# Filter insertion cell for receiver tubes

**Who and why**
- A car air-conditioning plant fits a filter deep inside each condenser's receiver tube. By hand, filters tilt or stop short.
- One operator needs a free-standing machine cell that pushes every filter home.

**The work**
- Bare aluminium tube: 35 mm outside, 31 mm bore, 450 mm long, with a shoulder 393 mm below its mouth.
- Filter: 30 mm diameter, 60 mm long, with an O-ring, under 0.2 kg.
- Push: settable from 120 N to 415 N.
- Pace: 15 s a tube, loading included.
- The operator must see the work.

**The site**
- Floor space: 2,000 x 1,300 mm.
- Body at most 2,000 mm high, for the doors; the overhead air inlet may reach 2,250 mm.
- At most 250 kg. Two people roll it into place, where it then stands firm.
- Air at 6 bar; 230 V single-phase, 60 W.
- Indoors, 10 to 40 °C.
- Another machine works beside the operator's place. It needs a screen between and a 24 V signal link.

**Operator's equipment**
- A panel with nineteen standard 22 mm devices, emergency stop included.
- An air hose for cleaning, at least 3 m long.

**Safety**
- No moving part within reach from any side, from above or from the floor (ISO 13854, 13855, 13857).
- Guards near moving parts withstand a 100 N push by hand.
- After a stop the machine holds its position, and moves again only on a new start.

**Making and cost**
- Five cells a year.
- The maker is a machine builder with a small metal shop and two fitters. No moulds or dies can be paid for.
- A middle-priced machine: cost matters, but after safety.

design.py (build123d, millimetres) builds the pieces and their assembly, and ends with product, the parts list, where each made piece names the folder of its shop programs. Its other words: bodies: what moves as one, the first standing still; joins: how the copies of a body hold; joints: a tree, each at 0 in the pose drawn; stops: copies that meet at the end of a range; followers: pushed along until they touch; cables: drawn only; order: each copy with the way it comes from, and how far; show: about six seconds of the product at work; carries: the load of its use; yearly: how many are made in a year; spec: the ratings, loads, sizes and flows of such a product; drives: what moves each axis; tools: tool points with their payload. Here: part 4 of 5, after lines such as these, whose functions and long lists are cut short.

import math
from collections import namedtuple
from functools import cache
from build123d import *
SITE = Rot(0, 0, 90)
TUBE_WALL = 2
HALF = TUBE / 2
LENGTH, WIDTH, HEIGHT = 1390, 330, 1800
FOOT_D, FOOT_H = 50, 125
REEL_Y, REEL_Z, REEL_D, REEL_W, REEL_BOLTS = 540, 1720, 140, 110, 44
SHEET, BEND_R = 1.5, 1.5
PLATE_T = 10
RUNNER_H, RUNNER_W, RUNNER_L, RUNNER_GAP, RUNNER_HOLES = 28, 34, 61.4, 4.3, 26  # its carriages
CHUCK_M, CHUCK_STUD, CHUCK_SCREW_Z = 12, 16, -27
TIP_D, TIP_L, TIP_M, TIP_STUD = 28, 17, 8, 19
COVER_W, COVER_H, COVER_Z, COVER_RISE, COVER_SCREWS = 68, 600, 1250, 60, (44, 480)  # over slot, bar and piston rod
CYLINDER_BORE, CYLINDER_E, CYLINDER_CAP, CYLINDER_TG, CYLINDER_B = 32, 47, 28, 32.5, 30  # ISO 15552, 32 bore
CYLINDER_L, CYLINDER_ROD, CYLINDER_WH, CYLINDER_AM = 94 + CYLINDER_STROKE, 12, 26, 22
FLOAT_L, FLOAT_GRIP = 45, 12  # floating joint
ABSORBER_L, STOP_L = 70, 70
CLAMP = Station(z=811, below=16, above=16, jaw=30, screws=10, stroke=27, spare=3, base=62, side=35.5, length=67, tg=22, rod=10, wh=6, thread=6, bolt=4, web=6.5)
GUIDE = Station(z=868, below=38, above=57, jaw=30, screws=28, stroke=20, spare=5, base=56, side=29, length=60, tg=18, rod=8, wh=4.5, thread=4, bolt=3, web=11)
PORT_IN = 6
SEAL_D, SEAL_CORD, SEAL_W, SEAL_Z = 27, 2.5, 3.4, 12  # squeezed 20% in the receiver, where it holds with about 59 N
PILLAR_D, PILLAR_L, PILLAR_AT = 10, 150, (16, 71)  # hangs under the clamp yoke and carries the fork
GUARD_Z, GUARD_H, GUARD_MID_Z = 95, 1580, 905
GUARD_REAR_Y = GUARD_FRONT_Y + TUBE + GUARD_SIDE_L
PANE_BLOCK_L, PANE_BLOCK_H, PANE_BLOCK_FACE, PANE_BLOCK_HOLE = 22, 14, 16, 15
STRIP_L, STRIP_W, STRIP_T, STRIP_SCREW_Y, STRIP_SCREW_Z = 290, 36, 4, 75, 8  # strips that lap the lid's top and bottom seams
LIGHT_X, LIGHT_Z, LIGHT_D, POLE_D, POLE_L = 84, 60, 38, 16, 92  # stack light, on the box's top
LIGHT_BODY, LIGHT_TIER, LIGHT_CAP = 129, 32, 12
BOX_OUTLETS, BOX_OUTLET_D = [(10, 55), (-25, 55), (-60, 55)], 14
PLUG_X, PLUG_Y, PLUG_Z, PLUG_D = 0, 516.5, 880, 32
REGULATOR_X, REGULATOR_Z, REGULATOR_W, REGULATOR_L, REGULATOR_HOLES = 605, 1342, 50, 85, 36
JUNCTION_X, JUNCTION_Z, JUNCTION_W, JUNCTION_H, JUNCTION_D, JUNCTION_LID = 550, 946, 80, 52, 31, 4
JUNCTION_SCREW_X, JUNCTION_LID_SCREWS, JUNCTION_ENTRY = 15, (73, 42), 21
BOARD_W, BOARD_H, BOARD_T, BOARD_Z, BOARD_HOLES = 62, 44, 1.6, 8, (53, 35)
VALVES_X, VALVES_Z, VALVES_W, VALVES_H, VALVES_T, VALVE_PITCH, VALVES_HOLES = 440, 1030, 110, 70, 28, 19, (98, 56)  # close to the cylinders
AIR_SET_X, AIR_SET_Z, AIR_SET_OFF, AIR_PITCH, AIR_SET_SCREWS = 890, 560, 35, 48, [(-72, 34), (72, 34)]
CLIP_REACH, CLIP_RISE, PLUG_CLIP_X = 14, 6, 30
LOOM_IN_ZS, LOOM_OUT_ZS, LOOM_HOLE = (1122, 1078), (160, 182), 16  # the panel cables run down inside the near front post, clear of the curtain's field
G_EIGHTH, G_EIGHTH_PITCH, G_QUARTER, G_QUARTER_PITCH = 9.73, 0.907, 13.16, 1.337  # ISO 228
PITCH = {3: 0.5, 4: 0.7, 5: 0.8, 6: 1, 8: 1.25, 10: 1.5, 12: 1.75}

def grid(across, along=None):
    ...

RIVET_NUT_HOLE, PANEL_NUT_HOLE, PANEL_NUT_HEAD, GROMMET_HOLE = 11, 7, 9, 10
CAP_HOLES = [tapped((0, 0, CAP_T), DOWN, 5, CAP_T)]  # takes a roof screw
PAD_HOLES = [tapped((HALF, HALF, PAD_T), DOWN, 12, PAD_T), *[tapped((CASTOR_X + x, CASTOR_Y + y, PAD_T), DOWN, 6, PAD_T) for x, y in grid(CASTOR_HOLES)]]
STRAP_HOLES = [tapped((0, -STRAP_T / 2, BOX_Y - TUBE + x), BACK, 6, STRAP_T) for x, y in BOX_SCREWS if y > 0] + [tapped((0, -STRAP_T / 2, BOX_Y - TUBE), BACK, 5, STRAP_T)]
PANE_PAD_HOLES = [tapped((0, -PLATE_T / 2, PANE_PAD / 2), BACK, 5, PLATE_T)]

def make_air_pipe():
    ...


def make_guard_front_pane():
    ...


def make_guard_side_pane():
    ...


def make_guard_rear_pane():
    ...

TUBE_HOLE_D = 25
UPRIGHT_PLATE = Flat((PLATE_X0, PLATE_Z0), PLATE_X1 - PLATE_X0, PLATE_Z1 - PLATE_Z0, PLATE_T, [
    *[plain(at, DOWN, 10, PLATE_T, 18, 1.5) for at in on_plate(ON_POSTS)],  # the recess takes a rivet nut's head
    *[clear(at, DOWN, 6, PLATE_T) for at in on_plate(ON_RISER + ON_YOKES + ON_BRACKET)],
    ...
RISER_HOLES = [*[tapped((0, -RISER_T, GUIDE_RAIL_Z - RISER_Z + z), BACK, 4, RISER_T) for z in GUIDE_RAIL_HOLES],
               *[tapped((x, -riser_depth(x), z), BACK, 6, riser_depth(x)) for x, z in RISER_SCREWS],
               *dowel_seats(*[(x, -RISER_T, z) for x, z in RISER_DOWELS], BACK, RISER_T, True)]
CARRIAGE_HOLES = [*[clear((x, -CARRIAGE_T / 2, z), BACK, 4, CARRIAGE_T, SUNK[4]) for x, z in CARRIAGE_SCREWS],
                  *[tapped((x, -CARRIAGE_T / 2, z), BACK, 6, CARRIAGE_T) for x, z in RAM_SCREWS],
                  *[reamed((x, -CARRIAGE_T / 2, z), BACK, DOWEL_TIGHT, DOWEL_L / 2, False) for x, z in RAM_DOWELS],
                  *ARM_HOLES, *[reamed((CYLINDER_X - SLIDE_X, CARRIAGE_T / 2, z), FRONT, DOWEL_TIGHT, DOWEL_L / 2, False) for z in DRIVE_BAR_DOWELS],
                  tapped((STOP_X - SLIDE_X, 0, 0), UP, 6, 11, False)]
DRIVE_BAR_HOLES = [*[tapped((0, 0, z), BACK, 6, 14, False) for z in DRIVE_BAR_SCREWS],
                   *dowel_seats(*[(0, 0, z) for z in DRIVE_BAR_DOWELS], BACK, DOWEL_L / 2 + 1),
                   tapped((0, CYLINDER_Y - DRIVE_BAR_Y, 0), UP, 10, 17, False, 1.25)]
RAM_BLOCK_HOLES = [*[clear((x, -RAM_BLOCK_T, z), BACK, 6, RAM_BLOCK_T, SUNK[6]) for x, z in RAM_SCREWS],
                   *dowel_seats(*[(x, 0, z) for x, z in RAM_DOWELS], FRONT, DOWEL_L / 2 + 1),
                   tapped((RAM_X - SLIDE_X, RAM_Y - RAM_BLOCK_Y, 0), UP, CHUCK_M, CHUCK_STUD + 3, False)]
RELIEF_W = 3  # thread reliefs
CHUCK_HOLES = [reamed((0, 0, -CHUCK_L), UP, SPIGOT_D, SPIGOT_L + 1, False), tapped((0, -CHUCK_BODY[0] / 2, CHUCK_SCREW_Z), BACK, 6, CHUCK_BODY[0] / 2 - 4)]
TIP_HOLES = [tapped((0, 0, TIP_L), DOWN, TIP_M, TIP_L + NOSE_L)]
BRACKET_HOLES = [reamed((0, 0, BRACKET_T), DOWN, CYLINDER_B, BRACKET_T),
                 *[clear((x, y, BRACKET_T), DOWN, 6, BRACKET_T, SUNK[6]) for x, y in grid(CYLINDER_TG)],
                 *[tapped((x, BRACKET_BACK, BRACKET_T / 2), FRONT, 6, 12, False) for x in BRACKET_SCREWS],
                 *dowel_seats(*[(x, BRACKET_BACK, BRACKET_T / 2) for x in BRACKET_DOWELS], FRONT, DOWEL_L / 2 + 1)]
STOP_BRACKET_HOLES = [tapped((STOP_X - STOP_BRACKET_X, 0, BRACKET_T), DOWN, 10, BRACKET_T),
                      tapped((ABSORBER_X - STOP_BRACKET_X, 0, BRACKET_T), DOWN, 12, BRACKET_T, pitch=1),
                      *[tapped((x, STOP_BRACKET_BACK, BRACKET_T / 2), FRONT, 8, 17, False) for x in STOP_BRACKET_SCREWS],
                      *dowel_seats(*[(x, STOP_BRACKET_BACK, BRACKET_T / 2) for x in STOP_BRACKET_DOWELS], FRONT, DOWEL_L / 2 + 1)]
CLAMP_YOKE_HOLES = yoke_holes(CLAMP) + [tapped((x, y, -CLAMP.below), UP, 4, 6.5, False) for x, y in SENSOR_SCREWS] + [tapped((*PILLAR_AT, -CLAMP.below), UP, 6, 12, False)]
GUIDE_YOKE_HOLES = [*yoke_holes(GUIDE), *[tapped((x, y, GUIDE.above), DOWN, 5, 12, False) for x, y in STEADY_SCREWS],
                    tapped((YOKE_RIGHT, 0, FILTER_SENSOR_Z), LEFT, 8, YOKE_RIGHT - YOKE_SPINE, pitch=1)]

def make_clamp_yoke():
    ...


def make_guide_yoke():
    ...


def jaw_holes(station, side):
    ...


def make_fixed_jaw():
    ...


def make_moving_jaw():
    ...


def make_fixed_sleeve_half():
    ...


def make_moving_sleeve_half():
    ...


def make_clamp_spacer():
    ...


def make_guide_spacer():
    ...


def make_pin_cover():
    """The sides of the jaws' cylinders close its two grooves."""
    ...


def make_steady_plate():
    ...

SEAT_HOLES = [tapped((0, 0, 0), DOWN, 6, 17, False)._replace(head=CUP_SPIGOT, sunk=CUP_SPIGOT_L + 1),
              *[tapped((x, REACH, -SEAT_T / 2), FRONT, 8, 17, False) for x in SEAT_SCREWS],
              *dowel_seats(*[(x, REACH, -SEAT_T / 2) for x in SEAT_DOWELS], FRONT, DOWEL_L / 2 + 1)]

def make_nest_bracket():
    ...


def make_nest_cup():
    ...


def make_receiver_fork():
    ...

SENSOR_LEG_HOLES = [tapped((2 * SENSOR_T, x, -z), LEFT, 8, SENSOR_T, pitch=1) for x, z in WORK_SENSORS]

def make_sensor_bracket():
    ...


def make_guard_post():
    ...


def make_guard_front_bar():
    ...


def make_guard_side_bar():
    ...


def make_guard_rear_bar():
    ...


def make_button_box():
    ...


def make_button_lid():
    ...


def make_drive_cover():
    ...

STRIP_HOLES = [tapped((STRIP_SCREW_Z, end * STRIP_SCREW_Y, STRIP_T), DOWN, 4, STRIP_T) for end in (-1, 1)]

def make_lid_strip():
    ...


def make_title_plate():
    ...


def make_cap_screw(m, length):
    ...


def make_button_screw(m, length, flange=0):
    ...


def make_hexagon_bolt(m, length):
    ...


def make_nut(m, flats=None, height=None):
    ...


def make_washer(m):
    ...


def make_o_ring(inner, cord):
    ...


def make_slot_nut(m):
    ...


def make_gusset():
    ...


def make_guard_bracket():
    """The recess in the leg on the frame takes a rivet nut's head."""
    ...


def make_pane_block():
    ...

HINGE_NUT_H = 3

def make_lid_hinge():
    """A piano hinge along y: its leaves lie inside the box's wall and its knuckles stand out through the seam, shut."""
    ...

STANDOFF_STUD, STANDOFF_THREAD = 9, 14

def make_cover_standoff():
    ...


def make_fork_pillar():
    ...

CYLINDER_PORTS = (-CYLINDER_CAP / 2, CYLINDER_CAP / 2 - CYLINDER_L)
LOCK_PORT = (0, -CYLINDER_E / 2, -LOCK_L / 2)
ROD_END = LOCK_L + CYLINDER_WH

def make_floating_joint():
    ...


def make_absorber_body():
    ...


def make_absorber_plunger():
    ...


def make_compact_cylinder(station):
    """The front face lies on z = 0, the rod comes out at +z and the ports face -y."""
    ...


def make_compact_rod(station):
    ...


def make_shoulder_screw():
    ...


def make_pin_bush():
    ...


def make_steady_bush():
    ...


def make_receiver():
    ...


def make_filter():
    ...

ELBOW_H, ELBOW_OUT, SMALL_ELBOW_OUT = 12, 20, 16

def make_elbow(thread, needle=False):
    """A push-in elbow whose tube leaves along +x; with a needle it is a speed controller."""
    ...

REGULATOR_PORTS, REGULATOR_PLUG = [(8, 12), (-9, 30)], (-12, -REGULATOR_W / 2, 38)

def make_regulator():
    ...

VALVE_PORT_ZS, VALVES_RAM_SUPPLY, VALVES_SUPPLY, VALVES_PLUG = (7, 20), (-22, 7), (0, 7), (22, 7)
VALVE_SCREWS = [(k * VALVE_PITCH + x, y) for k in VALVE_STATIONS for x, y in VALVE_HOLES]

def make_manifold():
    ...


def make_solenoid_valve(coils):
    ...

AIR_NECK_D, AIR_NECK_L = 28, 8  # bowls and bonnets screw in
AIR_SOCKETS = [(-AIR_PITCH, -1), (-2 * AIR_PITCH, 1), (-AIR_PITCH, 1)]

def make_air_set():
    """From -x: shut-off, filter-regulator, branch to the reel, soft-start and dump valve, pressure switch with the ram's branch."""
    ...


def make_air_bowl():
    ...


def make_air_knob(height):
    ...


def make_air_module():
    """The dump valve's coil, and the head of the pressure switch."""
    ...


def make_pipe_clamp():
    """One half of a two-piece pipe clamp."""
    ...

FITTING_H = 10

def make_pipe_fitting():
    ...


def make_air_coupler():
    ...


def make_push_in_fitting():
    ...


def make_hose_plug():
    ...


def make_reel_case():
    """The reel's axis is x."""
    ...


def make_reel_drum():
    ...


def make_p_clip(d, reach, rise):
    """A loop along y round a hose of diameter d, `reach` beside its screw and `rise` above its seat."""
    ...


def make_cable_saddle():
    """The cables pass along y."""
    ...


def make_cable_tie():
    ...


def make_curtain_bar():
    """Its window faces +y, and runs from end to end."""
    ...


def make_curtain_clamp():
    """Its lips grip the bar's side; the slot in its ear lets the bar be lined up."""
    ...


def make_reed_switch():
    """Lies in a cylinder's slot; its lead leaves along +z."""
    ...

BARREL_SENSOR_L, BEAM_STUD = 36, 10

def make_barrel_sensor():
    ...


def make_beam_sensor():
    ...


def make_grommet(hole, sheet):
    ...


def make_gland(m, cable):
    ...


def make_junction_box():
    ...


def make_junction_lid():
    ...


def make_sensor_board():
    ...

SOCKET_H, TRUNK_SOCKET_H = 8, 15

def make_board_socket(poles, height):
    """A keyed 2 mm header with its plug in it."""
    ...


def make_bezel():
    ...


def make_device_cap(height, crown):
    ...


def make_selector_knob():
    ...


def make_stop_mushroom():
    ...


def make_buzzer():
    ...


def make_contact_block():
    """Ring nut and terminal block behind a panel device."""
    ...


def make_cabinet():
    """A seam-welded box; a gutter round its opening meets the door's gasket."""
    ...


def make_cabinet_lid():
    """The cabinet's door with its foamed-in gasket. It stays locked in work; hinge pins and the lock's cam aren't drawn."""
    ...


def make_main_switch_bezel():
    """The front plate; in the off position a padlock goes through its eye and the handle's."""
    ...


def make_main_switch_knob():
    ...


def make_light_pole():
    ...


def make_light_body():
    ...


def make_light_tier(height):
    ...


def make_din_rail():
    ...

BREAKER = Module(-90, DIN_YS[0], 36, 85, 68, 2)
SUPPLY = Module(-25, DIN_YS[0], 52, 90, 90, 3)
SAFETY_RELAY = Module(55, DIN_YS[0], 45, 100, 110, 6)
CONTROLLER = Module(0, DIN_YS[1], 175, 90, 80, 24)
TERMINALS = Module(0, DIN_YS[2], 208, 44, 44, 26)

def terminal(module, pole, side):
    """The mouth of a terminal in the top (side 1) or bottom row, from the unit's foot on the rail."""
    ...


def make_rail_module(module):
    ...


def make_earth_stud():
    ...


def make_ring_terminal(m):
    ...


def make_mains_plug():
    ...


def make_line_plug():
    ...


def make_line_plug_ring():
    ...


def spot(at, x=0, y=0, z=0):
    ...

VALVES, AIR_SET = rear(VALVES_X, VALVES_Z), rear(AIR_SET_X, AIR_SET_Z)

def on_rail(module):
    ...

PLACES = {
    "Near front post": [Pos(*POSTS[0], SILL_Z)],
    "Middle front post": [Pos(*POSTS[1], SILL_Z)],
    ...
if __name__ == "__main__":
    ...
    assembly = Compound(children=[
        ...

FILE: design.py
        *[SITE * at * make_cap_screw(6, 30) for at in PLACES["Cylinder screw"]],  # Cylinder screw
        *[SITE * at * make_nut(10, 16, 5) for at in PLACES["Rod nut"]],  # Rod nut
        *[SITE * at * make_floating_joint() for at in PLACES["Floating joint"]],  # Floating joint
        *[SITE * at * make_drive_cover() for at in PLACES["Drive cover"]],  # Drive cover
        *[SITE * at * make_cover_standoff() for at in PLACES["Cover standoff"]],  # Cover standoff
        *[SITE * at * make_button_screw(5, 12, 11.8) for at in PLACES["Cover screw"]],  # Cover screw
        *[SITE * at * make_hexagon_bolt(10, STOP_L) for at in PLACES["Stop bolt"]],  # Stop bolt
        *[SITE * at * make_nut(10) for at in PLACES["Stop nut"]],  # Stop nut
        *[SITE * at * make_absorber_body() for at in PLACES["Absorber body"]],  # Absorber body
        *[SITE * at * make_absorber_plunger() for at in PLACES["Absorber plunger"]],  # Absorber plunger
        *[SITE * at * make_nut(12, 15, 4) for at in PLACES["Absorber nut"]],  # Absorber nut
        *[SITE * at * make_clamp_yoke() for at in PLACES["Clamp yoke"]],  # Clamp yoke
        *[SITE * at * make_guide_yoke() for at in PLACES["Guide yoke"]],  # Guide yoke
        *[SITE * at * make_pin_bush() for at in PLACES["Pin bush"]],  # Pin bush
        *[SITE * at * make_fixed_jaw() for at in PLACES["Fixed jaw"]],  # Fixed jaw
        *[SITE * at * make_moving_jaw() for at in PLACES["Moving jaw"]],  # Moving jaw
        *[SITE * at * make_fixed_sleeve_half() for at in PLACES["Fixed sleeve half"]],  # Fixed sleeve half
        *[SITE * at * make_moving_sleeve_half() for at in PLACES["Moving sleeve half"]],  # Moving sleeve half
        *[SITE * at * make_cap_screw(5, 16) for at in PLACES["Jaw screw"]],  # Jaw screw
        *[SITE * at * make_shoulder_screw() for at in PLACES["Shoulder screw"]],  # Shoulder screw
        *[SITE * at * make_pin_cover() for at in PLACES["Pin cover"]],  # Pin cover
        *[SITE * at * make_cap_screw(4, 80) for at in PLACES["Pin cover screw"]],  # Pin cover screw
        *[SITE * at * make_compact_cylinder(CLAMP) for at in PLACES["Clamp cylinder"]],  # Clamp cylinder
        *[SITE * at * make_compact_rod(CLAMP) for at in PLACES["Clamp piston rod"]],  # Clamp piston rod
        *[SITE * at * make_cap_screw(4, 75) for at in PLACES["Clamp cylinder screw"]],  # Clamp cylinder screw
        *[SITE * at * make_clamp_spacer() for at in PLACES["Clamp spacer"]],  # Clamp spacer
        *[SITE * at * make_washer(6) for at in PLACES["Clamp rod washer"]],  # Clamp rod washer
        *[SITE * at * make_cap_screw(6, 40) for at in PLACES["Clamp rod screw"]],  # Clamp rod screw
        *[SITE * at * make_compact_cylinder(GUIDE) for at in PLACES["Guide cylinder"]],  # Guide cylinder
        *[SITE * at * make_compact_rod(GUIDE) for at in PLACES["Guide piston rod"]],  # Guide piston rod
        *[SITE * at * make_cap_screw(3, 65) for at in PLACES["Guide cylinder screw"]],  # Guide cylinder screw
        *[SITE * at * make_guide_spacer() for at in PLACES["Guide spacer"]],  # Guide spacer
        *[SITE * at * make_washer(4) for at in PLACES["Guide rod washer"]],  # Guide rod washer
        *[SITE * at * make_cap_screw(4, 50) for at in PLACES["Guide rod screw"]],  # Guide rod screw
        *[SITE * at * make_steady_plate() for at in PLACES["Steady plate"]],  # Steady plate
        *[SITE * at * make_steady_bush() for at in PLACES["Steady bush"]],  # Steady bush
        *[SITE * at * make_cap_screw(5, 16) for at in PLACES["Steady screw"]],  # Steady screw
        *[SITE * at * make_nest_bracket() for at in PLACES["Nest bracket"]],  # Nest bracket
        *[SITE * at * make_nest_cup() for at in PLACES["Nest cup"]],  # Nest cup
        *[SITE * at * make_cap_screw(6, 25) for at in PLACES["Cup screw"]],  # Cup screw
        *[SITE * at * make_fork_pillar() for at in PLACES["Fork pillar"]],  # Fork pillar
        *[SITE * at * make_receiver_fork() for at in PLACES["Receiver fork"]],  # Receiver fork
        *[SITE * at * make_button_screw(6, 20, 13.6) for at in PLACES["Fork screw"]],  # Fork screw
        *[SITE * at * make_receiver() for at in PLACES["Receiver"]],  # Receiver
        *[SITE * at * make_filter() for at in PLACES["Filter"]],  # Filter
        *[SITE * at * make_o_ring(SEAL_D, SEAL_CORD) for at in PLACES["Filter seal"]],  # Filter seal
        *[SITE * at * make_sensor_bracket() for at in PLACES["Sensor bracket"]],  # Sensor bracket
        *[SITE * at * make_button_screw(4, 8) for at in PLACES["Sensor bracket screw"]],  # Sensor bracket screw
        *[SITE * at * make_barrel_sensor() for at in PLACES["Part sensor"]],  # Part sensor
        *[SITE * at * make_nut(8, 12, 3) for at in PLACES["Sensor nut"]],  # Sensor nut
        *[SITE * at * make_reed_switch() for at in PLACES["Reed switch"]],  # Reed switch
        *[SITE * at * make_beam_sensor() for at in PLACES["Beam emitter"]],  # Beam emitter
        *[SITE * at * make_beam_sensor() for at in PLACES["Beam detector"]],  # Beam detector
        *[SITE * at * make_curtain_bar() for at in PLACES["Curtain emitter"]],  # Curtain emitter
        *[SITE * at * make_curtain_bar() for at in PLACES["Curtain detector"]],  # Curtain detector
        *[SITE * at * make_curtain_clamp() for at in PLACES["Curtain clamp"]],  # Curtain clamp
        *[SITE * at * make_button_screw(5, 12, 11.8) for at in PLACES["Curtain screw"]],  # Curtain screw
        *[SITE * at * make_cable_saddle() for at in PLACES["Cable saddle"]],  # Cable saddle
        *[SITE * at * make_cable_tie() for at in PLACES["Cable tie"]],  # Cable tie
        *[SITE * at * make_grommet(GROMMET_HOLE, TUBE_WALL) for at in PLACES["Grommet"]],  # Grommet
        *[SITE * at * make_grommet(LOOM_HOLE, TUBE_WALL) for at in PLACES["Loom grommet"]],  # Loom grommet
        *[SITE * at * make_grommet(TUBE_HOLE_D, PLATE_T) for at in PLACES["Tube grommet"]],  # Tube grommet
        *[SITE * at * make_grommet(GROMMET_HOLE, PLATE_T) for at in PLACES["Lead grommet"]],  # Lead grommet
        *[SITE * at * make_junction_box() for at in PLACES["Junction box"]],  # Junction box
        *[SITE * at * make_junction_lid() for at in PLACES["Junction lid"]],  # Junction lid
        *[SITE * at * make_button_screw(4, 12) for at in PLACES["Junction screw"]],  # Junction screw
        *[SITE * at * make_gland(16, 10) for at in PLACES["Junction gland"]],  # Junction gland
        *[SITE * at * make_sensor_board() for at in PLACES["Sensor board"]],  # Sensor board
        *[SITE * at * make_board_socket(3, SOCKET_H) for at in PLACES["Sensor socket"]],  # Sensor socket
        *[SITE * at * make_board_socket(7, TRUNK_SOCKET_H) for at in PLACES["Trunk socket"]],  # Trunk socket
        *[SITE * at * make_button_screw(3, 8) for at in PLACES["Board screw"]],  # Board screw
        *[SITE * at * make_button_screw(3, 8) for at in PLACES["Junction lid screw"]],  # Junction lid screw
        *[SITE * at * make_elbow(G_EIGHTH, True) for at in PLACES["Ram speed controller"]],  # Ram speed controller
        *[SITE * at * make_elbow(5) for at in PLACES["Lock elbow"]],  # Lock elbow
        *[SITE * at * make_elbow(5, True) for at in PLACES["Jaw speed controller"]],  # Jaw speed controller
        *[SITE * at * make_elbow(G_EIGHTH) for at in PLACES["Push-in elbow"]],  # Push-in elbow
        *[SITE * at * make_regulator() for at in PLACES["Thrust regulator"]],  # Thrust regulator
        *[SITE * at * make_cap_screw(4, 80) for at in PLACES["Regulator screw"]],  # Regulator screw
        *[SITE * at * make_manifold() for at in PLACES["Valve manifold"]],  # Valve manifold
        *[SITE * at * make_solenoid_valve(2) for at in PLACES["Solenoid valve"]],  # Solenoid valve
        *[SITE * at * make_solenoid_valve(1) for at in PLACES["Lock valve"]],  # Lock valve
        *[SITE * at * make_cap_screw(3, 30) for at in PLACES["Valve screw"]],  # Valve screw
        *[SITE * at * make_cap_screw(4, 20) for at in PLACES["Manifold screw"]],  # Manifold screw
        *[SITE * at * make_air_set() for at in PLACES["Air set"]],  # Air set
        *[SITE * at * make_air_bowl() for at in PLACES["Air bowl"]],  # Air bowl
        *[SITE * at * make_air_knob(24) for at in PLACES["Shut-off knob"]],  # Shut-off knob
        *[SITE * at * make_air_knob(48) for at in PLACES["Pressure knob"]],  # Pressure knob
        *[SITE * at * make_air_module() for at in PLACES["Dump valve coil"]],  # Dump valve coil
        *[SITE * at * make_air_module() for at in PLACES["Pressure switch"]],  # Pressure switch
        *[SITE * at * make_button_screw(6, 12) for at in PLACES["Air set screw"]],  # Air set screw
        *[SITE * at * make_p_clip(8.2, CLIP_REACH, CLIP_RISE) for at in PLACES["Tube clip"]],  # Tube clip
        *[SITE * at * make_button_screw(5, 12, 11.8) for at in PLACES["Clip screw"]],  # Clip screw
        *[SITE * at * make_air_pipe() for at in PLACES["Air pipe"]],  # Air pipe
        *[SITE * at * make_pipe_clamp() for at in PLACES["Pipe clamp"]],  # Pipe clamp
        *[SITE * at * make_cap_screw(5, 45) for at in PLACES["Pipe clamp screw"]],  # Pipe clamp screw
        *[SITE * at * make_pipe_fitting() for at in PLACES["Pipe fitting"]],  # Pipe fitting
        *[SITE * at * make_air_coupler() for at in PLACES["Air coupler"]],  # Air coupler
        *[SITE * at * make_push_in_fitting() for at in PLACES["Push-in fitting"]],  # Push-in fitting
        *[SITE * at * make_hose_plug() for at in PLACES["Hose plug"]],  # Hose plug
        *[SITE * at * make_reel_case() for at in PLACES["Reel case"]],  # Reel case
        *[SITE * at * make_reel_drum() for at in PLACES["Reel drum"]],  # Reel drum
        *[SITE * at * make_hexagon_bolt(8, 25) for at in PLACES["Reel bolt"]],  # Reel bolt
        *[SITE * at * make_button_box() for at in PLACES["Button box"]],  # Button box
        *[SITE * at * make_button_lid() for at in PLACES["Button lid"]],  # Button lid
        *[SITE * at * make_lid_strip() for at in PLACES["Lid strip"]],  # Lid strip
        *[SITE * at * make_lid_hinge() for at in PLACES["Lid hinge"]],  # Lid hinge
        *[SITE * at * make_button_screw(4, 6) for at in PLACES["Lid screw"]],  # Lid screw
        *[SITE * at * make_button_screw(6, 8, 13.6) for at in PLACES["Box screw"]],  # Box screw
        *[SITE * at * make_button_screw(6, 10, 13.6) for at in PLACES["Cabinet screw"]],  # Cabinet screw
        *[SITE * at * make_title_plate() for at in PLACES["Title plate"]],  # Title plate
        *[SITE * at * make_button_screw(4, 8) for at in PLACES["Title screw"]],  # Title screw
        *[SITE * at * make_nut(4) for at in PLACES["Title nut"]],  # Title nut
        *[SITE * at * make_bezel() for at in PLACES["Button bezel"]],  # Button bezel
        *[SITE * at * make_device_cap(12, 1.5) for at in PLACES["Green button"]],  # Green button
        *[SITE * at * make_device_cap(12, 1.5) for at in PLACES["Red button"]],  # Red button
        *[SITE * at * make_device_cap(13, 1.5) for at in PLACES["Yellow button"]],  # Yellow button
        *[SITE * at * make_device_cap(19, 1.5) for at in PLACES["Black button"]],  # Black button
        *[SITE * at * make_contact_block() for at in PLACES["Button contacts"]],  # Button contacts
        *[SITE * at * make_bezel() for at in PLACES["Lamp bezel"]],  # Lamp bezel
        *[SITE * at * make_device_cap(18, 7) for at in PLACES["Green lens"]],  # Green lens
        *[SITE * at * make_device_cap(18, 7) for at in PLACES["Red lens"]],  # Red lens
        *[SITE * at * make_device_cap(18, 7) for at in PLACES["White lens"]],  # White lens
        *[SITE * at * make_contact_block() for at in PLACES["Lamp terminals"]],  # Lamp terminals
        *[SITE * at * make_bezel() for at in PLACES["Selector bezel"]],  # Selector bezel
        *[SITE * at * make_selector_knob() for at in PLACES["Selector knob"]],  # Selector knob
        *[SITE * at * make_contact_block() for at in PLACES["Selector contacts"]],  # Selector contacts
        *[SITE * at * make_bezel() for at in PLACES["Emergency stop bezel"]],  # Emergency stop bezel
        *[SITE * at * make_stop_mushroom() for at in PLACES["Emergency stop button"]],  # Emergency stop button
        *[SITE * at * make_contact_block() for at in PLACES["Emergency stop contacts"]],  # Emergency stop contacts
        *[SITE * at * make_buzzer() for at in PLACES["Buzzer"]],  # Buzzer
        *[SITE * at * make_contact_block() for at in PLACES["Buzzer terminals"]],  # Buzzer terminals
        *[SITE * at * make_light_pole() for at in PLACES["Light pole"]],  # Light pole
        *[SITE * at * make_light_body() for at in PLACES["Light body"]],  # Light body
        *[SITE * at * make_light_tier(LIGHT_TIER) for at in PLACES["Green tier"]],  # Green tier
        *[SITE * at * make_light_tier(LIGHT_TIER) for at in PLACES["Amber tier"]],  # Amber tier
        *[SITE * at * make_light_tier(LIGHT_TIER) for at in PLACES["Red tier"]],  # Red tier
        *[SITE * at * make_light_tier(LIGHT_CAP) for at in PLACES["Light cap"]],  # Light cap
        *[SITE * at * make_grommet(BOX_OUTLET_D, SHEET) for at in PLACES["Box grommet"]],  # Box grommet
        *[SITE * at * make_gland(16, 10) for at in PLACES["Cable gland"]],  # Cable gland
        *[SITE * at * make_nut(16, 20, 4) for at in PLACES["Gland nut"]],  # Gland nut
        *[SITE * at * make_gland(25, 18.2) for at in PLACES["Line gland"]],  # Line gland
        *[SITE * at * make_nut(25, 30, 4) for at in PLACES["Line gland nut"]],  # Line gland nut
        *[SITE * at * make_din_rail() for at in PLACES["Mounting rail"]],  # Mounting rail
        *[SITE * at * make_button_screw(5, 8, 11.8) for at in PLACES["Box rail screw"]],  # Box rail screw
        *[SITE * at * make_button_screw(5, 12, 11.8) for at in PLACES["Mounting rail screw"]],  # Mounting rail screw
        *[SITE * at * make_rail_module(TERMINALS) for at in PLACES["Terminal row"]],  # Terminal row

        *[SITE * at * make_cabinet() for at in PLACES["Cabinet"]],  # Cabinet
        *[SITE * at * make_cabinet_lid() for at in PLACES["Cabinet lid"]],  # Cabinet lid
        *[SITE * at * make_rail_module(BREAKER) for at in PLACES["Circuit breaker"]],  # Circuit breaker
        *[SITE * at * make_rail_module(SUPPLY) for at in PLACES["Power supply"]],  # Power supply
        *[SITE * at * make_rail_module(SAFETY_RELAY) for at in PLACES["Safety relay"]],  # Safety relay
        *[SITE * at * make_rail_module(CONTROLLER) for at in PLACES["Controller"]],  # Controller
        *[SITE * at * make_main_switch_bezel() for at in PLACES["Main switch bezel"]],  # Main switch bezel
        *[SITE * at * make_main_switch_knob() for at in PLACES["Main switch knob"]],  # Main switch knob
        *[SITE * at * make_contact_block() for at in PLACES["Main switch contacts"]],  # Main switch contacts
        *[SITE * at * make_earth_stud() for at in PLACES["Earth stud"]],  # Earth stud
        *[SITE * at * make_ring_terminal(5) for at in PLACES["Earth ring terminal"]],  # Earth ring terminal
        *[SITE * at * make_nut(5) for at in PLACES["Earth nut"]],  # Earth nut
        *[SITE * at * make_hexagon_bolt(8, 20) for at in PLACES["Earth bolt"]],  # Earth bolt
        *[SITE * at * make_ring_terminal(8) for at in PLACES["Earth bolt terminal"]],  # Earth bolt terminal
        *[SITE * at * make_nut(8) for at in PLACES["Earth bolt nut"]],  # Earth bolt nut
        *[SITE * at * make_mains_plug() for at in PLACES["Mains plug"]],  # Mains plug
        *[SITE * at * make_guard_post() for at in PLACES["Guard post"]],  # Guard post
        *[SITE * at * make_guard_front_bar() for at in PLACES["Guard front bar"]],  # Guard front bar
        *[SITE * at * make_guard_side_bar() for at in PLACES["Guard side bar"]],  # Guard side bar
        *[SITE * at * make_guard_rear_bar() for at in PLACES["Guard rear bar"]],  # Guard rear bar
        *[SITE * at * make_gusset() for at in PLACES["Corner bracket"]],  # Corner bracket
        *[SITE * at * make_slot_nut(8) for at in PLACES["Bar slot nut"]],  # Bar slot nut
        *[SITE * at * make_slot_nut(8) for at in PLACES["Post slot nut"]],  # Post slot nut
        *[SITE * at * make_button_screw(8, 16) for at in PLACES["Corner screw"]],  # Corner screw
        *[SITE * at * make_slot_nut(5) for at in PLACES["Pane slot nut"]],  # Pane slot nut
        *[SITE * at * make_pane_block() for at in PLACES["Pane block"]],  # Pane block
        *[SITE * at * make_cap_screw(5, 16) for at in PLACES["Pane block screw"]],  # Pane block screw
        *[SITE * at * make_guard_front_pane() for at in PLACES["Guard front pane"]],  # Guard front pane
        *[SITE * at * make_guard_side_pane() for at in PLACES["Guard side pane"]],  # Guard side pane
        *[SITE * at * make_guard_rear_pane() for at in PLACES["Guard rear pane"]],  # Guard rear pane
        *[SITE * at * make_button_screw(5, 12, 11.8) for at in PLACES["Guard pane screw"]],  # Guard pane screw
        *[SITE * at * make_line_plug() for at in PLACES["Line plug"]],  # Line plug
        *[SITE * at * make_line_plug_ring() for at in PLACES["Line plug ring"]],  # Line plug ring
        *[SITE * at * make_p_clip(PLUG_D, GUARD_MID_Z - PLUG_Z, GUARD_REAR_Y - HALF - PLUG_Y) for at in PLACES["Plug clip"]],  # Plug clip
        *[SITE * at * make_button_screw(5, 12, 11.8) for at in PLACES["Guard fitting screw"]],  # Guard fitting screw
        *[SITE * at * make_guard_bracket() for at in PLACES["Guard bracket"]],  # Guard bracket
        *[SITE * at * make_button_screw(8, 16) for at in PLACES["Guard bracket screw"]],  # Guard bracket screw
        *[SITE * at * make_button_screw(8, 20) for at in PLACES["Guard frame screw"]],  # Guard frame screw
    ])


# ---------------------------------------------------------------- the product

STEEL, SHEET_STEEL, STAINLESS, ACETAL = "mild steel S235", "steel DC01", "stainless steel 303", "acetal (POM)"
ALUMINIUM, PROFILE = "aluminium 6061-T6", "aluminium 6063-T6"
CREAM, ZINC, ANODISED, BLACK_ANODISED = "#e9e7d4 paint", "zinc steel", "anodised aluminium", "black anodised"
BLACK, RED, GREEN, CREAM_PLASTIC, LIGHT_GREY = "black plastic", "#d8202c plastic", "#10a872 plastic", "#e9e7d4 plastic", "#d4d4d0 plastic"

CASTOR = "swivel castor, heavy series, top plate 62 x 62 x 3, 65 x 25 nylon, 150 kg"
RAIL_SET = "profile rail size 15, 580 long, with two carriages, 11.4 kN each"
RAM_CYLINDER = "ISO 15552 air cylinder 32 x 410, magnetic piston, 483 N at 6 bar, with a spring-applied rod brake for emergency stops, 550 N both ways"
CLAMP_CYLINDER = "ISO 21287 compact air cylinder 20 x 30, magnetic piston, 188 N at 6 bar"
GUIDE_CYLINDER = "ISO 21287 compact air cylinder 16 x 25, magnetic piston, 121 N at 6 bar"
SHOCK_ABSORBER = "hydraulic shock absorber M12 x 1, stroke 10, spring return"
SMALL_BOX = "ABS enclosure 80 x 52 x 31 with brass inserts and two M16 entries"
AIR_UNIT = "air set G1/4, 10 bar: lockable shut-off, filter-regulator, branch, soft-start and dump valve 24 V 2 W, pressure switch"
HOSE_REEL = "spring air hose reel, 4 m, with two M8 inserts"
PUSH_BUTTON = "push button 22 mm, momentary, 1 NO + 1 NC, 24 V"
PILOT_LAMP = "pilot lamp 22 mm, LED 24 V 0.4 W"
SELECTOR = "selector switch 22 mm, 2 positions, 24 V"
EMERGENCY_STOP = "emergency stop button 22 mm, 34 mm head, twist release, 2 NC"
BUZZER = "panel buzzer 22 mm, 58 mm front, 24 V 0.7 W"
MAIN_SWITCH = "main switch, padlockable isolator, 22 mm centre fixing, 2 poles, 230 V 16 A"
STACK_LIGHT = "stack light 38 mm, three LED tiers, 24 V 3 W, on a pole"
ENCLOSURE = "steel wall enclosure 400 x 500 x 200, IP65, with hinged door, gasket and cam lock; holes cut to order"
LINE_CONNECTOR = "circular line connector, 19 poles, 24 V"


def female(d, start, end, pitch=None):
    return {"male": False, "d": d, "pitch": pitch or PITCH[d], "from": list(start), "to": list(end)}


def male(d, start, end, pitch=None):
    return {**female(d, start, end, pitch), "male": True}


def made(folder, material, finish, holes=(), *studs):
    taps = [female(h.d, Vector(h.at) + Vector(h.way) * h.sunk, Vector(h.at) + Vector(h.way) * h.depth, h.pitch) for h in holes if h.kind == "tapped"]
    return {"folder": folder, "material": material, "finish": finish, **({"threads": [*taps, *studs]} if taps or studs else {})}


def bought(name, material, finish, grams, *threads):
    return {"bought": name, "material": material, "finish": finish, "grams": grams, **({"threads": list(threads)} if threads else {})}


def flanged_screw(m, length):
    return bought(f"flanged button head screw M{m} x {length}, 10.9", "steel", ZINC, m - 2, male(m, (0, 0, 0), (0, 0, -length)))


def thin_nut(m, pitch, height, grams):
    return bought(f"thin lock nut M{m} x {pitch}", "steel", ZINC, grams, female(m, (0, 0, 0), (0, 0, height), pitch))


def slot_nut(m):
    return bought(f"T-slot nut for profile, slot 8, M{m}, slide-in, steel", "steel", ZINC, 13, female(m, (0, 0, 1.2), (0, 0, -6.4)))


def gland(m, grams):
    return bought(f"nylon cable gland M{m} x 1.5", "PA6", BLACK, grams, male(m, (0, 0, 0), (0, 0, -7), 1.5))


def fitting(name, thread, grams):
    return bought(name, "brass", "chrome", grams, male(thread, (0, 0, 0), (0, 0, -4.8), G_EIGHTH_PITCH) if thread > 5 else male(5, (0, 0, 0), (0, 0, -3.5)))


def port_threads(station):
    return [female(5, (0, -station.side / 2, z), (0, 4.5 - station.side / 2, z)) for z in (-PORT_IN, PORT_IN - station.length)]


def air_part(material, finish, grams):
    return bought(AIR_UNIT, material, finish, grams, male(AIR_NECK_D, (0, 0, 0), (0, 0, -AIR_NECK_L), 1.5))


def bezel(unit, finish):
    return bought(unit, "PA66", finish, 12, male(22, (0, 0, -1), (0, 0, -14), 1.5))


def contacts(unit):
    return bought(unit, "PA66", "#9a9a96 plastic", 30, female(22, (0, 0, -SHEET), (0, 0, -14), 1.5))


def pane_block():
    return bought("panel mounting block M5, slot 8", "aluminium", "aluminium", 16, female(5, (-PANE_BLOCK_HOLE, -PANE_BLOCK_FACE, 0), (-PANE_BLOCK_HOLE, -5, 0)))


def standoff(name, material, finish, grams, m, length):
    return bought(name, material, finish, grams, male(m, (0, 0, 0), (0, 0, -STANDOFF_STUD)), female(m, (0, 0, length), (0, 0, length - STANDOFF_THREAD)))


PIECES = {
    "Near front post": made("near_front_post", STEEL, CREAM),
    "Middle front post": made("middle_front_post", STEEL, CREAM),
    "Far front post": made("far_front_post", STEEL, CREAM),
    "Near rear post": made("near_rear_post", STEEL, CREAM),
    "Middle rear post": made("middle_rear_post", STEEL, CREAM),
    "Far rear post": made("far_rear_post", STEEL, CREAM),
    "Near bay post": made("near_bay_post", STEEL, CREAM),
    "Far bay post": made("far_bay_post", STEEL, CREAM),
    "Long rail": made("long_rail", STEEL, CREAM),
    "Cross tie": made("cross_tie", STEEL, CREAM),
    "Pipe tie": made("pipe_tie", STEEL, CREAM),
    "Bay rail": made("bay_rail", STEEL, CREAM),
    "Post cap": made("post_cap", STEEL, CREAM, CAP_HOLES),
    "Castor pad": made("castor_pad", STEEL, CREAM, PAD_HOLES),
    "Box strap": made("box_strap", STEEL, CREAM, STRAP_HOLES),
    "Reel bar": made("reel_bar", STEEL, CREAM),
    "Reel bar tie": made("reel_bar_tie", STEEL, CREAM),
    "Rivet nut": bought("steel blind rivet nut M8, as set in a 2 mm tube wall", "steel", ZINC, 7, female(8, (0, 0, -4), (0, 0, -12))),
    "Panel rivet nut": bought("steel blind rivet nut M5, countersunk, as set in a 2 mm tube wall", "steel", ZINC, 1.3, female(5, (0, 0, -4), (0, 0, -9.5))),
    "Castor plate": bought(CASTOR, "steel", ZINC, 130),
    "Castor fork": bought(CASTOR, "steel", ZINC, 170),
    "Castor wheel": bought(CASTOR, "PA6", "#1740c8 plastic", 75),
    "Castor screw": {"bought": "ISO7380 M6x12", "finish": ZINC},
    "Levelling foot": bought("machine foot M12 x 100, fixed steel base 50, 450 kg", "steel", ZINC, 220, male(12, (0, 0, 25), (0, 0, FOOT_H))),
    "Foot nut": {"bought": "ISO4032 M12"},
    "Upright plate": made("upright_plate", ALUMINIUM, "#77777f paint", UPRIGHT_PLATE.holes),
    "Plate screw": {"bought": "ISO7380 M8x25", "finish": ZINC},
    "Lower panel": made("lower_panel", SHEET_STEEL, CREAM),
    "End panel": made("end_panel", SHEET_STEEL, CREAM),
    "Front pane": made("front_pane", "PC", "clear"),
    "End pane": made("end_pane", "PC", "clear"),
    "Roof pane": made("roof_pane", "PC", "clear"),
    "Panel screw": flanged_screw(5, 12),
    "Pane screw": flanged_screw(5, 16),
    "Rear pane": made("rear_pane", "PC", "clear"),
    "Rear pane block": pane_block(),
    "Rear block screw": {"bought": "ISO4762 M5x16"},
    "Rear pane screw": flanged_screw(5, 12),
    "Riser bar": made("riser_bar", ALUMINIUM, BLACK_ANODISED, RISER_HOLES),
    "Plate dowel": {"bought": "ISO2338 6x20"},
    "Tooling screw": {"bought": "ISO4762 M6x20"},
    "Bracket screw": {"bought": "ISO4762 M8x25"},
    "Profile rail": bought(RAIL_SET, "bearing steel", "blackened steel", 840),
    "Rail screw": {"bought": "ISO4762 M4x20"},
    "Rail carriage": bought(RAIL_SET, "bearing steel", "blackened steel", 180, *[female(4, (x, -RUNNER_H, z), (x, 5.5 - RUNNER_H, z)) for x, z in grid(RUNNER_HOLES)]),
    "Ram plate": made("ram_plate", ALUMINIUM, BLACK_ANODISED, CARRIAGE_HOLES),
    "Carriage screw": {"bought": "ISO4762 M4x20"},
    "Ram dowel": {"bought": "ISO2338 6x20"},
    "Ram block": made("ram_block", ALUMINIUM, ANODISED, RAM_BLOCK_HOLES),
    "Ram screw": {"bought": "ISO4762 M6x45"},
    "Rod holder": made("rod_holder", STAINLESS, "stainless steel", CHUCK_HOLES, male(CHUCK_M, (0, 0, RELIEF_W), (0, 0, CHUCK_STUD))),
    "Set screw": {"bought": "ISO4026 M6x12"},
    "Push rod": made("push_rod", STAINLESS, "stainless steel", [], male(TIP_M, (0, 0, -RELIEF_W), (0, 0, -TIP_STUD))),
    "Pusher tip": made("pusher_tip", ACETAL, "white plastic", TIP_HOLES),
    "Rest button": bought("hardened hexagon rest pad 13 x 5 with M6 stud", "hardened steel", "blackened steel", 8, male(6, (0, 0, 0), (0, 0, 9))),
    "Drive bar": made("drive_bar", ALUMINIUM, ANODISED, DRIVE_BAR_HOLES),
    "Drive bar screw": {"bought": "ISO4762 M6x25"},
    "Stop bracket": made("stop_bracket", ALUMINIUM, ANODISED, STOP_BRACKET_HOLES),
    "Cylinder bracket": made("cylinder_bracket", ALUMINIUM, ANODISED, BRACKET_HOLES),
    "Cylinder bracket screw": {"bought": "ISO4762 M6x20"},
    "Ram cylinder": bought(RAM_CYLINDER, "aluminium", ANODISED, 1190, *[female(G_EIGHTH, (0, -CYLINDER_E / 2, z), (0, 10 - CYLINDER_E / 2, z), G_EIGHTH_PITCH) for z in CYLINDER_PORTS]),
    "Rod lock": bought(RAM_CYLINDER, "aluminium", ANODISED, 380, *[female(6, (x, y, 0), (x, y, -16)) for x, y in grid(CYLINDER_TG)],
                       female(5, LOCK_PORT, Vector(LOCK_PORT) + Vector(0, 4.5))),
    "Ram piston rod": bought(RAM_CYLINDER, "chromed steel C45", "chrome", 530, male(10, (0, 0, ROD_END), (0, 0, ROD_END + CYLINDER_AM), 1.25)),
    "Cylinder screw": {"bought": "ISO4762 M6x30"},
    "Rod nut": {"bought": "ISO4035 M10x1.25"},
    "Floating joint": bought("floating joint M10 x 1.25, 1 mm offset, 2.5 kN", "steel", ZINC, 130, male(10, (0, 0, 0), (0, 0, 14), 1.25),
                             female(10, (0, 0, -FLOAT_L), (0, 0, FLOAT_GRIP + 3 - FLOAT_L), 1.25)),
    "Drive cover": made("drive_cover", SHEET_STEEL, CREAM),
    "Cover standoff": standoff("male-female hexagon standoff M5 x 60, 8 across flats", "steel", ZINC, 25, 5, COVER_RISE),
    "Cover screw": flanged_screw(5, 12),
    "Stop bolt": {"bought": "ISO4017 M10x70"},
    "Stop nut": {"bought": "ISO4032 M10"},
    "Absorber body": bought(SHOCK_ABSORBER, "steel", "blackened steel", 40, male(12, (0, 0, 0), (0, 0, -ABSORBER_L), 1)),
    "Absorber plunger": bought(SHOCK_ABSORBER, "steel", "chrome", 5),
    "Absorber nut": thin_nut(12, 1, 4, 3),
    "Clamp yoke": made("clamp_yoke", ALUMINIUM, ANODISED, CLAMP_YOKE_HOLES),
    "Guide yoke": made("guide_yoke", ALUMINIUM, BLACK_ANODISED, GUIDE_YOKE_HOLES),
    "Pin bush": bought("sintered bronze bush 8 x 12 x 16", "sintered bronze", "bronze", 7),
    "Fixed jaw": made("fixed_jaw", ACETAL, "white plastic", jaw_holes(CLAMP, -1)),
    "Moving jaw": made("moving_jaw", ACETAL, "white plastic", jaw_holes(CLAMP, 1)),
    "Fixed sleeve half": made("fixed_sleeve_half", ACETAL, BLACK, jaw_holes(GUIDE, -1)),
    "Moving sleeve half": made("moving_sleeve_half", ACETAL, "#d2552a plastic", jaw_holes(GUIDE, 1)),
    "Jaw screw": {"bought": "ISO4762 M5x16"},
    "Shoulder screw": bought("shoulder screw ISO 7379 8 x 90, M6, with a nylon locking patch", "hardened steel", "ground steel", 43, male(6, (0, 0, 0), (0, 0, -11))),
    "Clamp cylinder": bought(CLAMP_CYLINDER, "aluminium", ANODISED, 162, *port_threads(CLAMP)),
    "Clamp piston rod": bought(CLAMP_CYLINDER, "stainless steel", "stainless steel", 36, female(CLAMP.thread, (0, 0, CLAMP.wh), (0, 0, CLAMP.wh - 10))),
    "Clamp cylinder screw": {"bought": "ISO4762 M4x75"},
    "Clamp spacer": made("clamp_spacer", STAINLESS, "stainless steel"),
    "Clamp rod washer": {"bought": "ISO7089 M6"},
    "Clamp rod screw": {"bought": "ISO4762 M6x40"},
    "Guide cylinder": bought(GUIDE_CYLINDER, "aluminium", ANODISED, 98, *port_threads(GUIDE)),
    "Guide piston rod": bought(GUIDE_CYLINDER, "stainless steel", "stainless steel", 20, female(GUIDE.thread, (0, 0, GUIDE.wh), (0, 0, GUIDE.wh - 10))),
    "Guide cylinder screw": {"bought": "ISO4762 M3x65"},
    "Guide spacer": made("guide_spacer", STAINLESS, "stainless steel"),
    "Guide rod washer": {"bought": "ISO7089 M4"},
    "Guide rod screw": {"bought": "ISO4762 M4x50"},
    "Steady plate": made("steady_plate", ALUMINIUM, ANODISED),
    "Steady bush": bought("flanged sintered bronze bush 16 x 22 x 15", "sintered bronze", "bronze", 24),
    "Steady screw": {"bought": "ISO4762 M5x16"},
    "Nest bracket": made("nest_bracket", ALUMINIUM, ANODISED, SEAT_HOLES),
    "Nest cup": made("nest_cup", STAINLESS, "stainless steel"),
    "Cup screw": {"bought": "ISO4762 M6x25"},
    "Fork pillar": standoff("male-female round standoff M6, 10 x 150", "stainless steel", "stainless steel", 90, 6, PILLAR_L),
    "Receiver fork": made("receiver_fork", ACETAL, BLACK),
    "Fork screw": flanged_screw(6, 20),
    "Receiver": {**bought("condenser receiver tube 35 x 2 x 450", "aluminium", "aluminium", 260), "prop": True},
    "Filter": {**bought("receiver filter cartridge 30 x 60", "PA6", "white plastic", 17), "prop": True},
    "Filter seal": {"bought": "ORING 27x2.5", "prop": True},
    "Sensor bracket": made("sensor_bracket", STEEL, ZINC, SENSOR_LEG_HOLES),
    "Sensor bracket screw": {"bought": "ISO7380 M4x8", "finish": ZINC},
    "Part sensor": bought("diffuse photoelectric sensor M8 x 1, 24 V 15 mA, PNP", "stainless steel", "stainless steel", 15, male(8, (0, 0, 0), (0, 0, 22), 1)),
    "Sensor nut": thin_nut(8, 1, 3, 2),
    "Reed switch": bought("cylinder position sensor, reed switch 24 V 40 mA, with slot clip", "PA6", BLACK, 2),
    "Beam emitter": bought("light beam emitter M5, 24 V 15 mA", "PBT", BLACK, 3, male(5, (0, 0, 0), (0, 0, -BEAM_STUD))),
    "Beam detector": bought("light beam detector M5, 24 V 10 mA", "PBT", BLACK, 3, male(5, (0, 0, 0), (0, 0, -BEAM_STUD))),
    "Curtain emitter": bought("type 4 safety light curtain emitter, field 1550 with no blind ends, resolution 14, 24 V 110 mA", "aluminium", BLACK_ANODISED, 720),
    "Curtain detector": bought("type 4 safety light curtain detector, field 1550, 20 ms, two channels, 24 V 130 mA", "aluminium", BLACK_ANODISED, 720),
    "Curtain clamp": bought("adjustable side mounting clip for a light curtain", "stainless steel", "stainless steel", 20),
    "Curtain screw": flanged_screw(5, 12),
    "Cable saddle": bought("self-adhesive cable tie base 25 x 25, with its tie", "PA66", BLACK, 2),
    "Cable tie": {**bought("nylon cable tie 100 x 4", "PA66", "white plastic", 0.5), "flexible": True},
    "Grommet": bought("rubber grommet 10 x 5 x 2", "rubber", "black rubber", 1),
    "Loom grommet": bought("rubber grommet 16 x 11 x 2", "rubber", "black rubber", 1),
    "Tube grommet": bought("rubber grommet 25 x 20 x 10", "rubber", "black rubber", 3),
    "Lead grommet": bought("rubber grommet 10 x 5 x 10", "rubber", "black rubber", 1),
    "Junction box": bought(SMALL_BOX, "ABS", CREAM_PLASTIC, 48, *[female(3, (x, y, BOARD_Z), (x, y, BOARD_Z - 7)) for x, y in grid(*BOARD_HOLES)],
                           *[female(3, (x, y, JUNCTION_D), (x, y, JUNCTION_D - 8)) for x, y in grid(*JUNCTION_LID_SCREWS)],
                           *[female(16, (side * JUNCTION_W / 2, 0, JUNCTION_ENTRY), (side * (JUNCTION_W / 2 - 7), 0, JUNCTION_ENTRY), 1.5) for side in (-1, 1)]),
    "Junction lid": bought("lid for ABS enclosure 80 x 52", "ABS", CREAM_PLASTIC, 17),
    "Junction screw": {"bought": "ISO7380 M4x12", "finish": ZINC},
    "Junction gland": gland(16, 7),
    "Sensor board": made("sensor_board", "FR4", "green plastic"),
    "Sensor socket": bought("keyed header JST PH, 3 poles, 2 A, with plug", "PA66", "white plastic", 0.4),
    "Trunk socket": bought("keyed header JST PH, 7 poles, 2 A, with plug", "PA66", "white plastic", 1),
    "Board screw": {"bought": "ISO7380 M3x8", "finish": ZINC},
    "Junction lid screw": {"bought": "ISO7380 M3x8", "finish": ZINC},
    "Ram speed controller": fitting("dual flow control G1/8, meter-in and meter-out, tube 6", G_EIGHTH, 26),
    "Lock elbow": fitting("push-in banjo elbow M5, tube 4", 5, 5),
    "Jaw speed controller": fitting("one-way flow control M5, meter-in with free exhaust, tube 4", 5, 7),
    "Push-in elbow": fitting("push-in banjo elbow G1/8, tube 6", G_EIGHTH, 14),
    "Thrust regulator": bought("electro-pneumatic air regulator G1/8, 0.01 to 0.9 MPa, set by 0 to 10 V, 24 V 3 W", "aluminium", ANODISED, 380,
                               *[female(G_EIGHTH, (-REGULATOR_W / 2, y, z), (7 - REGULATOR_W / 2, y, z), G_EIGHTH_PITCH) for y, z in REGULATOR_PORTS]),
    "Regulator screw": {"bought": "ISO4762 M4x80"},
    "Valve manifold": bought("valve manifold, four stations, one with a supply of its own, common pilot air, 7 bar", "aluminium", ANODISED, 490, *[female(3, (x, y, VALVES_T), (x, y, VALVES_T - 7)) for x, y in VALVE_SCREWS]),
    "Solenoid valve": bought("5/3 solenoid valve for a manifold, spring-centred, centre exhausted, off in 20 ms, 24 V 0.9 W, 7 bar", "aluminium", LIGHT_GREY, 100),
    "Lock valve": bought("3/2 solenoid valve for a manifold, normally closed, spring return, off in 20 ms, 24 V 0.9 W, 7 bar", "aluminium", LIGHT_GREY, 75),
    "Valve screw": {"bought": "ISO4762 M3x30"},
    "Manifold screw": {"bought": "ISO4762 M4x20"},
    "Air set": bought(AIR_UNIT, "aluminium", "#cfcfc8 paint", 950,
                      *[female(AIR_NECK_D, (x, side * 20, AIR_SET_OFF), (x, side * (19 - AIR_NECK_L), AIR_SET_OFF), 1.5) for x, side in AIR_SOCKETS]),
    "Air bowl": air_part("PA12", "clear", 20),
    "Shut-off knob": air_part("PA6", RED, 15),
    "Pressure knob": air_part("PA6", BLACK, 30),
    "Dump valve coil": bought(AIR_UNIT, "PA6", BLACK, 60),
    "Pressure switch": bought(AIR_UNIT, "PA6", BLACK, 35),
    "Air set screw": {"bought": "ISO7380 M6x12", "finish": ZINC},
    "Tube clip": bought("nylon P-clip 8", "PA6", BLACK, 2),
    "Clip screw": flanged_screw(5, 12),
    "Air pipe": made("air_pipe", STEEL, "#f0702a paint"),
    "Pipe clamp": bought("pipe clamp half, 22 mm", "PP", BLACK, 11),
    "Pipe clamp screw": {"bought": "ISO4762 M5x45"},
    "Pipe fitting": bought("press fitting 22 x G1/4, 16 bar", "steel", ZINC, 55, female(G_QUARTER, (0, 0, FITTING_H), (0, 0, 0), G_QUARTER_PITCH)),
    "Air coupler": bought("quick air coupler G1/4 with hose plug", "steel", "#9c9c96 paint", 150, male(G_QUARTER, (0, 0, 0), (0, 0, -9), G_QUARTER_PITCH)),
    "Push-in fitting": bought("straight push-in connector G1/4, tube 8", "brass", "chrome", 20, male(G_QUARTER, (0, 0, 0), (0, 0, -9), G_QUARTER_PITCH)),
    "Hose plug": bought("air hose plug for a 10 mm hose", "steel", ZINC, 60),
    "Reel case": bought(HOSE_REEL, "ABS", "#e6c43c plastic", 700, *[female(8, (0, side * REEL_BOLTS / 2, HEIGHT - REEL_Z), (0, side * REEL_BOLTS / 2, HEIGHT - REEL_Z - 14)) for side in (-1, 1)]),
    "Reel drum": bought(HOSE_REEL, "PA6", BLACK, 1100),
    "Reel bolt": {"bought": "ISO4017 M8x25", "finish": ZINC},
    "Button box": made("button_box", SHEET_STEEL, CREAM),
    "Button lid": made("button_lid", SHEET_STEEL, CREAM),
    "Lid strip": made("lid_strip", STEEL, CREAM, STRIP_HOLES),
    "Lid hinge": bought("piano hinge 32 x 0.8, 180 long, bare steel, with two M4 clinch nuts", "mild steel", CREAM, 46,
                        *[female(4, (-SHEET, end * STRIP_SCREW_Y, -STRIP_SCREW_Z), (-SHEET - HINGE_NUT_H, end * STRIP_SCREW_Y, -STRIP_SCREW_Z)) for end in (-1, 1)]),
    "Lid screw": {"bought": "ISO7380 M4x6", "finish": ZINC},
    "Box screw": flanged_screw(6, 8),
    "Cabinet screw": flanged_screw(6, 10),
    "Title plate": made("title_plate", "aluminium 5052-H32", ANODISED),
    "Title screw": {"bought": "ISO7380 M4x8", "finish": ZINC},
    "Title nut": {"bought": "ISO4032 M4"},
    "Button bezel": bezel(PUSH_BUTTON, BLACK),
    "Green button": bought(PUSH_BUTTON, "PC", GREEN, 3),
    "Red button": bought(PUSH_BUTTON, "PC", RED, 3),
    "Yellow button": bought(PUSH_BUTTON, "PC", "#e8c428 plastic", 3),
    "Black button": bought(PUSH_BUTTON, "PC", BLACK, 3),
    "Button contacts": contacts(PUSH_BUTTON),
    "Lamp bezel": bezel(PILOT_LAMP, BLACK),
    "Green lens": bought(PILOT_LAMP, "PC", GREEN, 3),
    "Red lens": bought(PILOT_LAMP, "PC", RED, 3),
    "White lens": bought(PILOT_LAMP, "PC", "#8e8e96 plastic", 3),
    "Lamp terminals": contacts(PILOT_LAMP),
    "Selector bezel": bezel(SELECTOR, "chrome"),
    "Selector knob": bought(SELECTOR, "PA66", BLACK, 6),
    "Selector contacts": contacts(SELECTOR),
    "Emergency stop bezel": bezel(EMERGENCY_STOP, BLACK),
    "Emergency stop button": bought(EMERGENCY_STOP, "PA66", "#ee4a38 plastic", 14),
    "Emergency stop contacts": contacts(EMERGENCY_STOP),
    "Buzzer": bezel(BUZZER, BLACK),
    "Buzzer terminals": contacts(BUZZER),
    "Light pole": bought(STACK_LIGHT, "aluminium", "chrome", 40, male(POLE_D, (0, 0, 0), (0, 0, -10), 1.5)),
    "Light body": bought(STACK_LIGHT, "ABS", CREAM_PLASTIC, 110),
    "Green tier": bought(STACK_LIGHT, "PC", GREEN, 30),
    "Amber tier": bought(STACK_LIGHT, "PC", "#f59a14 plastic", 30),
    "Red tier": bought(STACK_LIGHT, "PC", RED, 30),
    "Light cap": bought(STACK_LIGHT, "ABS", CREAM_PLASTIC, 8),
    "Box grommet": bought("rubber grommet 14 x 9 x 1.5", "rubber", "black rubber", 1),
    "Cable gland": gland(16, 7),
    "Gland nut": thin_nut(16, 1.5, 4, 5),
    "Line gland": gland(25, 14),
    "Line gland nut": thin_nut(25, 1.5, 4, 9),
    "Mounting rail": bought("top-hat mounting rail 35 x 7.5 x 270", "steel", ZINC, 95),
    "Box rail screw": flanged_screw(5, 8),
    "Mounting rail screw": flanged_screw(5, 12),
    "Terminal row": bought("row of 26 multi-level terminal blocks, 500 V 20 A, with rail clip", "PA66", "#9a9a96 plastic", 330),
    "Cabinet": bought(ENCLOSURE, "mild steel", CREAM, 6500),
    "Cabinet lid": bought(ENCLOSURE, "mild steel", CREAM, 2800),
    "Circuit breaker": bought("circuit breaker, 2 poles, 230 V 3 A, with rail clip", "PC-ABS V0", LIGHT_GREY, 220),
    "Power supply": bought("power supply 230 V to 24 V 2.5 A 60 W, with rail clip", "PC-ABS V0", "#50555c plastic", 330),
    "Safety relay": bought("safety relay, two two-channel inputs, two output groups, feedback loop, 15 ms, 24 V 3 W, contacts 6 A, with rail clip", "PC-ABS V0", "#e8c428 plastic", 330),
    "Controller": bought("programmable controller, 32 inputs, 16 outputs 0.5 A, one of 0 to 10 V, 24 V 8 W, with rail clip", "PC-ABS V0", "#3a3d44 plastic", 750),
    "Main switch bezel": {**bezel(MAIN_SWITCH, "#e8c428 plastic"), "grams": 30},
    "Main switch knob": bought(MAIN_SWITCH, "PA66", RED, 15),
    "Main switch contacts": contacts(MAIN_SWITCH),
    "Earth stud": bought("earthing weld stud M5 x 12 with a 14 mm flange", "mild steel", "copper", 3, male(5, (0, 0, 1), (0, 0, 12))),
    "Earth ring terminal": bought("crimp ring terminal M5, 2.5 mm2", "copper", ZINC, 2),
    "Earth nut": {"bought": "ISO4032 M5"},
    "Earth bolt": {"bought": "ISO4017 M8x20", "finish": ZINC},
    "Earth bolt terminal": bought("crimp ring terminal M8, 2.5 mm2", "copper", ZINC, 2),
    "Earth bolt nut": {"bought": "ISO4032 M8"},
    "Mains plug": bought("earthed mains plug 230 V 16 A", "PVC", BLACK, 45),
    "Guard post": made("guard_post", PROFILE, "aluminium"),
    "Guard front bar": made("guard_front_bar", PROFILE, "aluminium"),
    "Guard side bar": made("guard_side_bar", PROFILE, "aluminium"),
    "Guard rear bar": made("guard_rear_bar", PROFILE, "aluminium"),
    "Corner bracket": bought("die-cast corner bracket 40 x 40 x 28, slot 8", "aluminium", "aluminium", 42),
    "Bar slot nut": slot_nut(8),
    "Post slot nut": slot_nut(8),
    "Corner screw": {"bought": "ISO7380 M8x16", "finish": ZINC},
    "Pane slot nut": slot_nut(5),
    "Pane block": pane_block(),
    "Pane block screw": {"bought": "ISO4762 M5x16"},
    "Guard front pane": made("guard_front_pane", "PC", "clear"),
    "Guard side pane": made("guard_side_pane", "PC", "clear"),
    "Guard rear pane": made("guard_rear_pane", "PC", "clear"),
    "Guard pane screw": flanged_screw(5, 12),
    "Line plug": bought(LINE_CONNECTOR, "aluminium", "#8a8682 paint", 90),
    "Line plug ring": bought(LINE_CONNECTOR, "PA6", "#e8a040 plastic", 3),
    "Plug clip": bought("nylon P-clip 32", "PA6", "#9a9a96 plastic", 5),
    "Guard fitting screw": flanged_screw(5, 12),
    "Guard bracket": bought("die-cast corner bracket 44 x 44 x 40, for M8", "aluminium", "aluminium", 62),
    "Guard bracket screw": {"bought": "ISO7380 M8x16", "finish": ZINC},
    "Guard frame screw": {"bought": "ISO7380 M8x20", "finish": ZINC},
    "Ram roof pane": made("ram_roof_pane", "PC", "clear"),
    "Upper rear pane": made("upper_rear_pane", "PC", "clear"),
    "Pane pad": made("pane_pad", STEEL, CREAM, PANE_PAD_HOLES),
    "Floor sheet": made("floor_sheet", SHEET_STEEL, CREAM),
    "Sill bar": made("sill_bar", STEEL, CREAM),
    "Near slot bar": made("near_slot_bar", STEEL, CREAM),
    "Far slot bar": made("far_slot_bar", STEEL, CREAM),
    "Pin cover": made("pin_cover", ACETAL, BLACK),
    "Pin cover screw": {"bought": "ISO4762 M4x80"},
    "Upper pane screw": flanged_screw(5, 14),
}


def copies(*names):
    return [f"{name}-{k + 1}" for name in names for k in range(len(PLACES[name]))]


def place(copy):
    name, _, number = copy.rpartition("-")
    return PLACES[name][int(number) - 1]


def numbers(vector):
    return [round(v, 3) + 0.0 for v in vector]


def sited(vector):
    return numbers(spot(SITE, *vector))


# ---------------------------------------------------------------- cables and tubes

def cable(d, finish, stations):
    return {"d": d, "finish": finish, "through": [["frame", sited(at), sited(Vector(way).normalized())] for at, way in stations]}


def piped(d, *points):
    """Straight runs between the points, with bends of 3.5 diameters."""
    points = [Vector(p) for p in points]
    ways = [(b - a).normalized() for a, b in zip(points, points[1:])]
    stations = [(points[0], ways[0])]
    for corner, before, after in zip(points[1:], ways, ways[1:]):
        cut = 3.5 * d * math.tan(math.radians(before.get_angle(after)) / 2)
        if cut > 0.2:
            stations += [(corner - before * cut, before), (corner + after * cut, after)]
    return stations + [(points[-1], ways[-1])]


def draped(first, last, *points):
    """A free loop through the points, which leaves along `first` and arrives along `last`."""
    points = [Vector(p) for p in points]
    ways = [(b - a).normalized() for a, b in zip(points, points[1:])]
    return list(zip(points, [first, *[a + b for a, b in zip(ways, ways[1:])], last]))


def run(d, finish, *points):
    return cable(d, finish, piped(d, *points))


def outlet(elbow, reach=ELBOW_OUT):
    return spot(elbow, reach - 6, 0, ELBOW_H)


def valve_port(station, row):
    return spot(VALVES, station * VALVE_PITCH, -VALVES_H / 2 - 1, VALVE_PORT_ZS[row])


def level(point, x=None, y=None, z=None):
    return Vector(*(old if new is None else new for old, new in zip(point, (x, y, z))))

def pole(module, number, side, height=None):
    x, y, z = terminal(module, number, side)
    return spot(on_rail(module), x, y, height or z - 2)
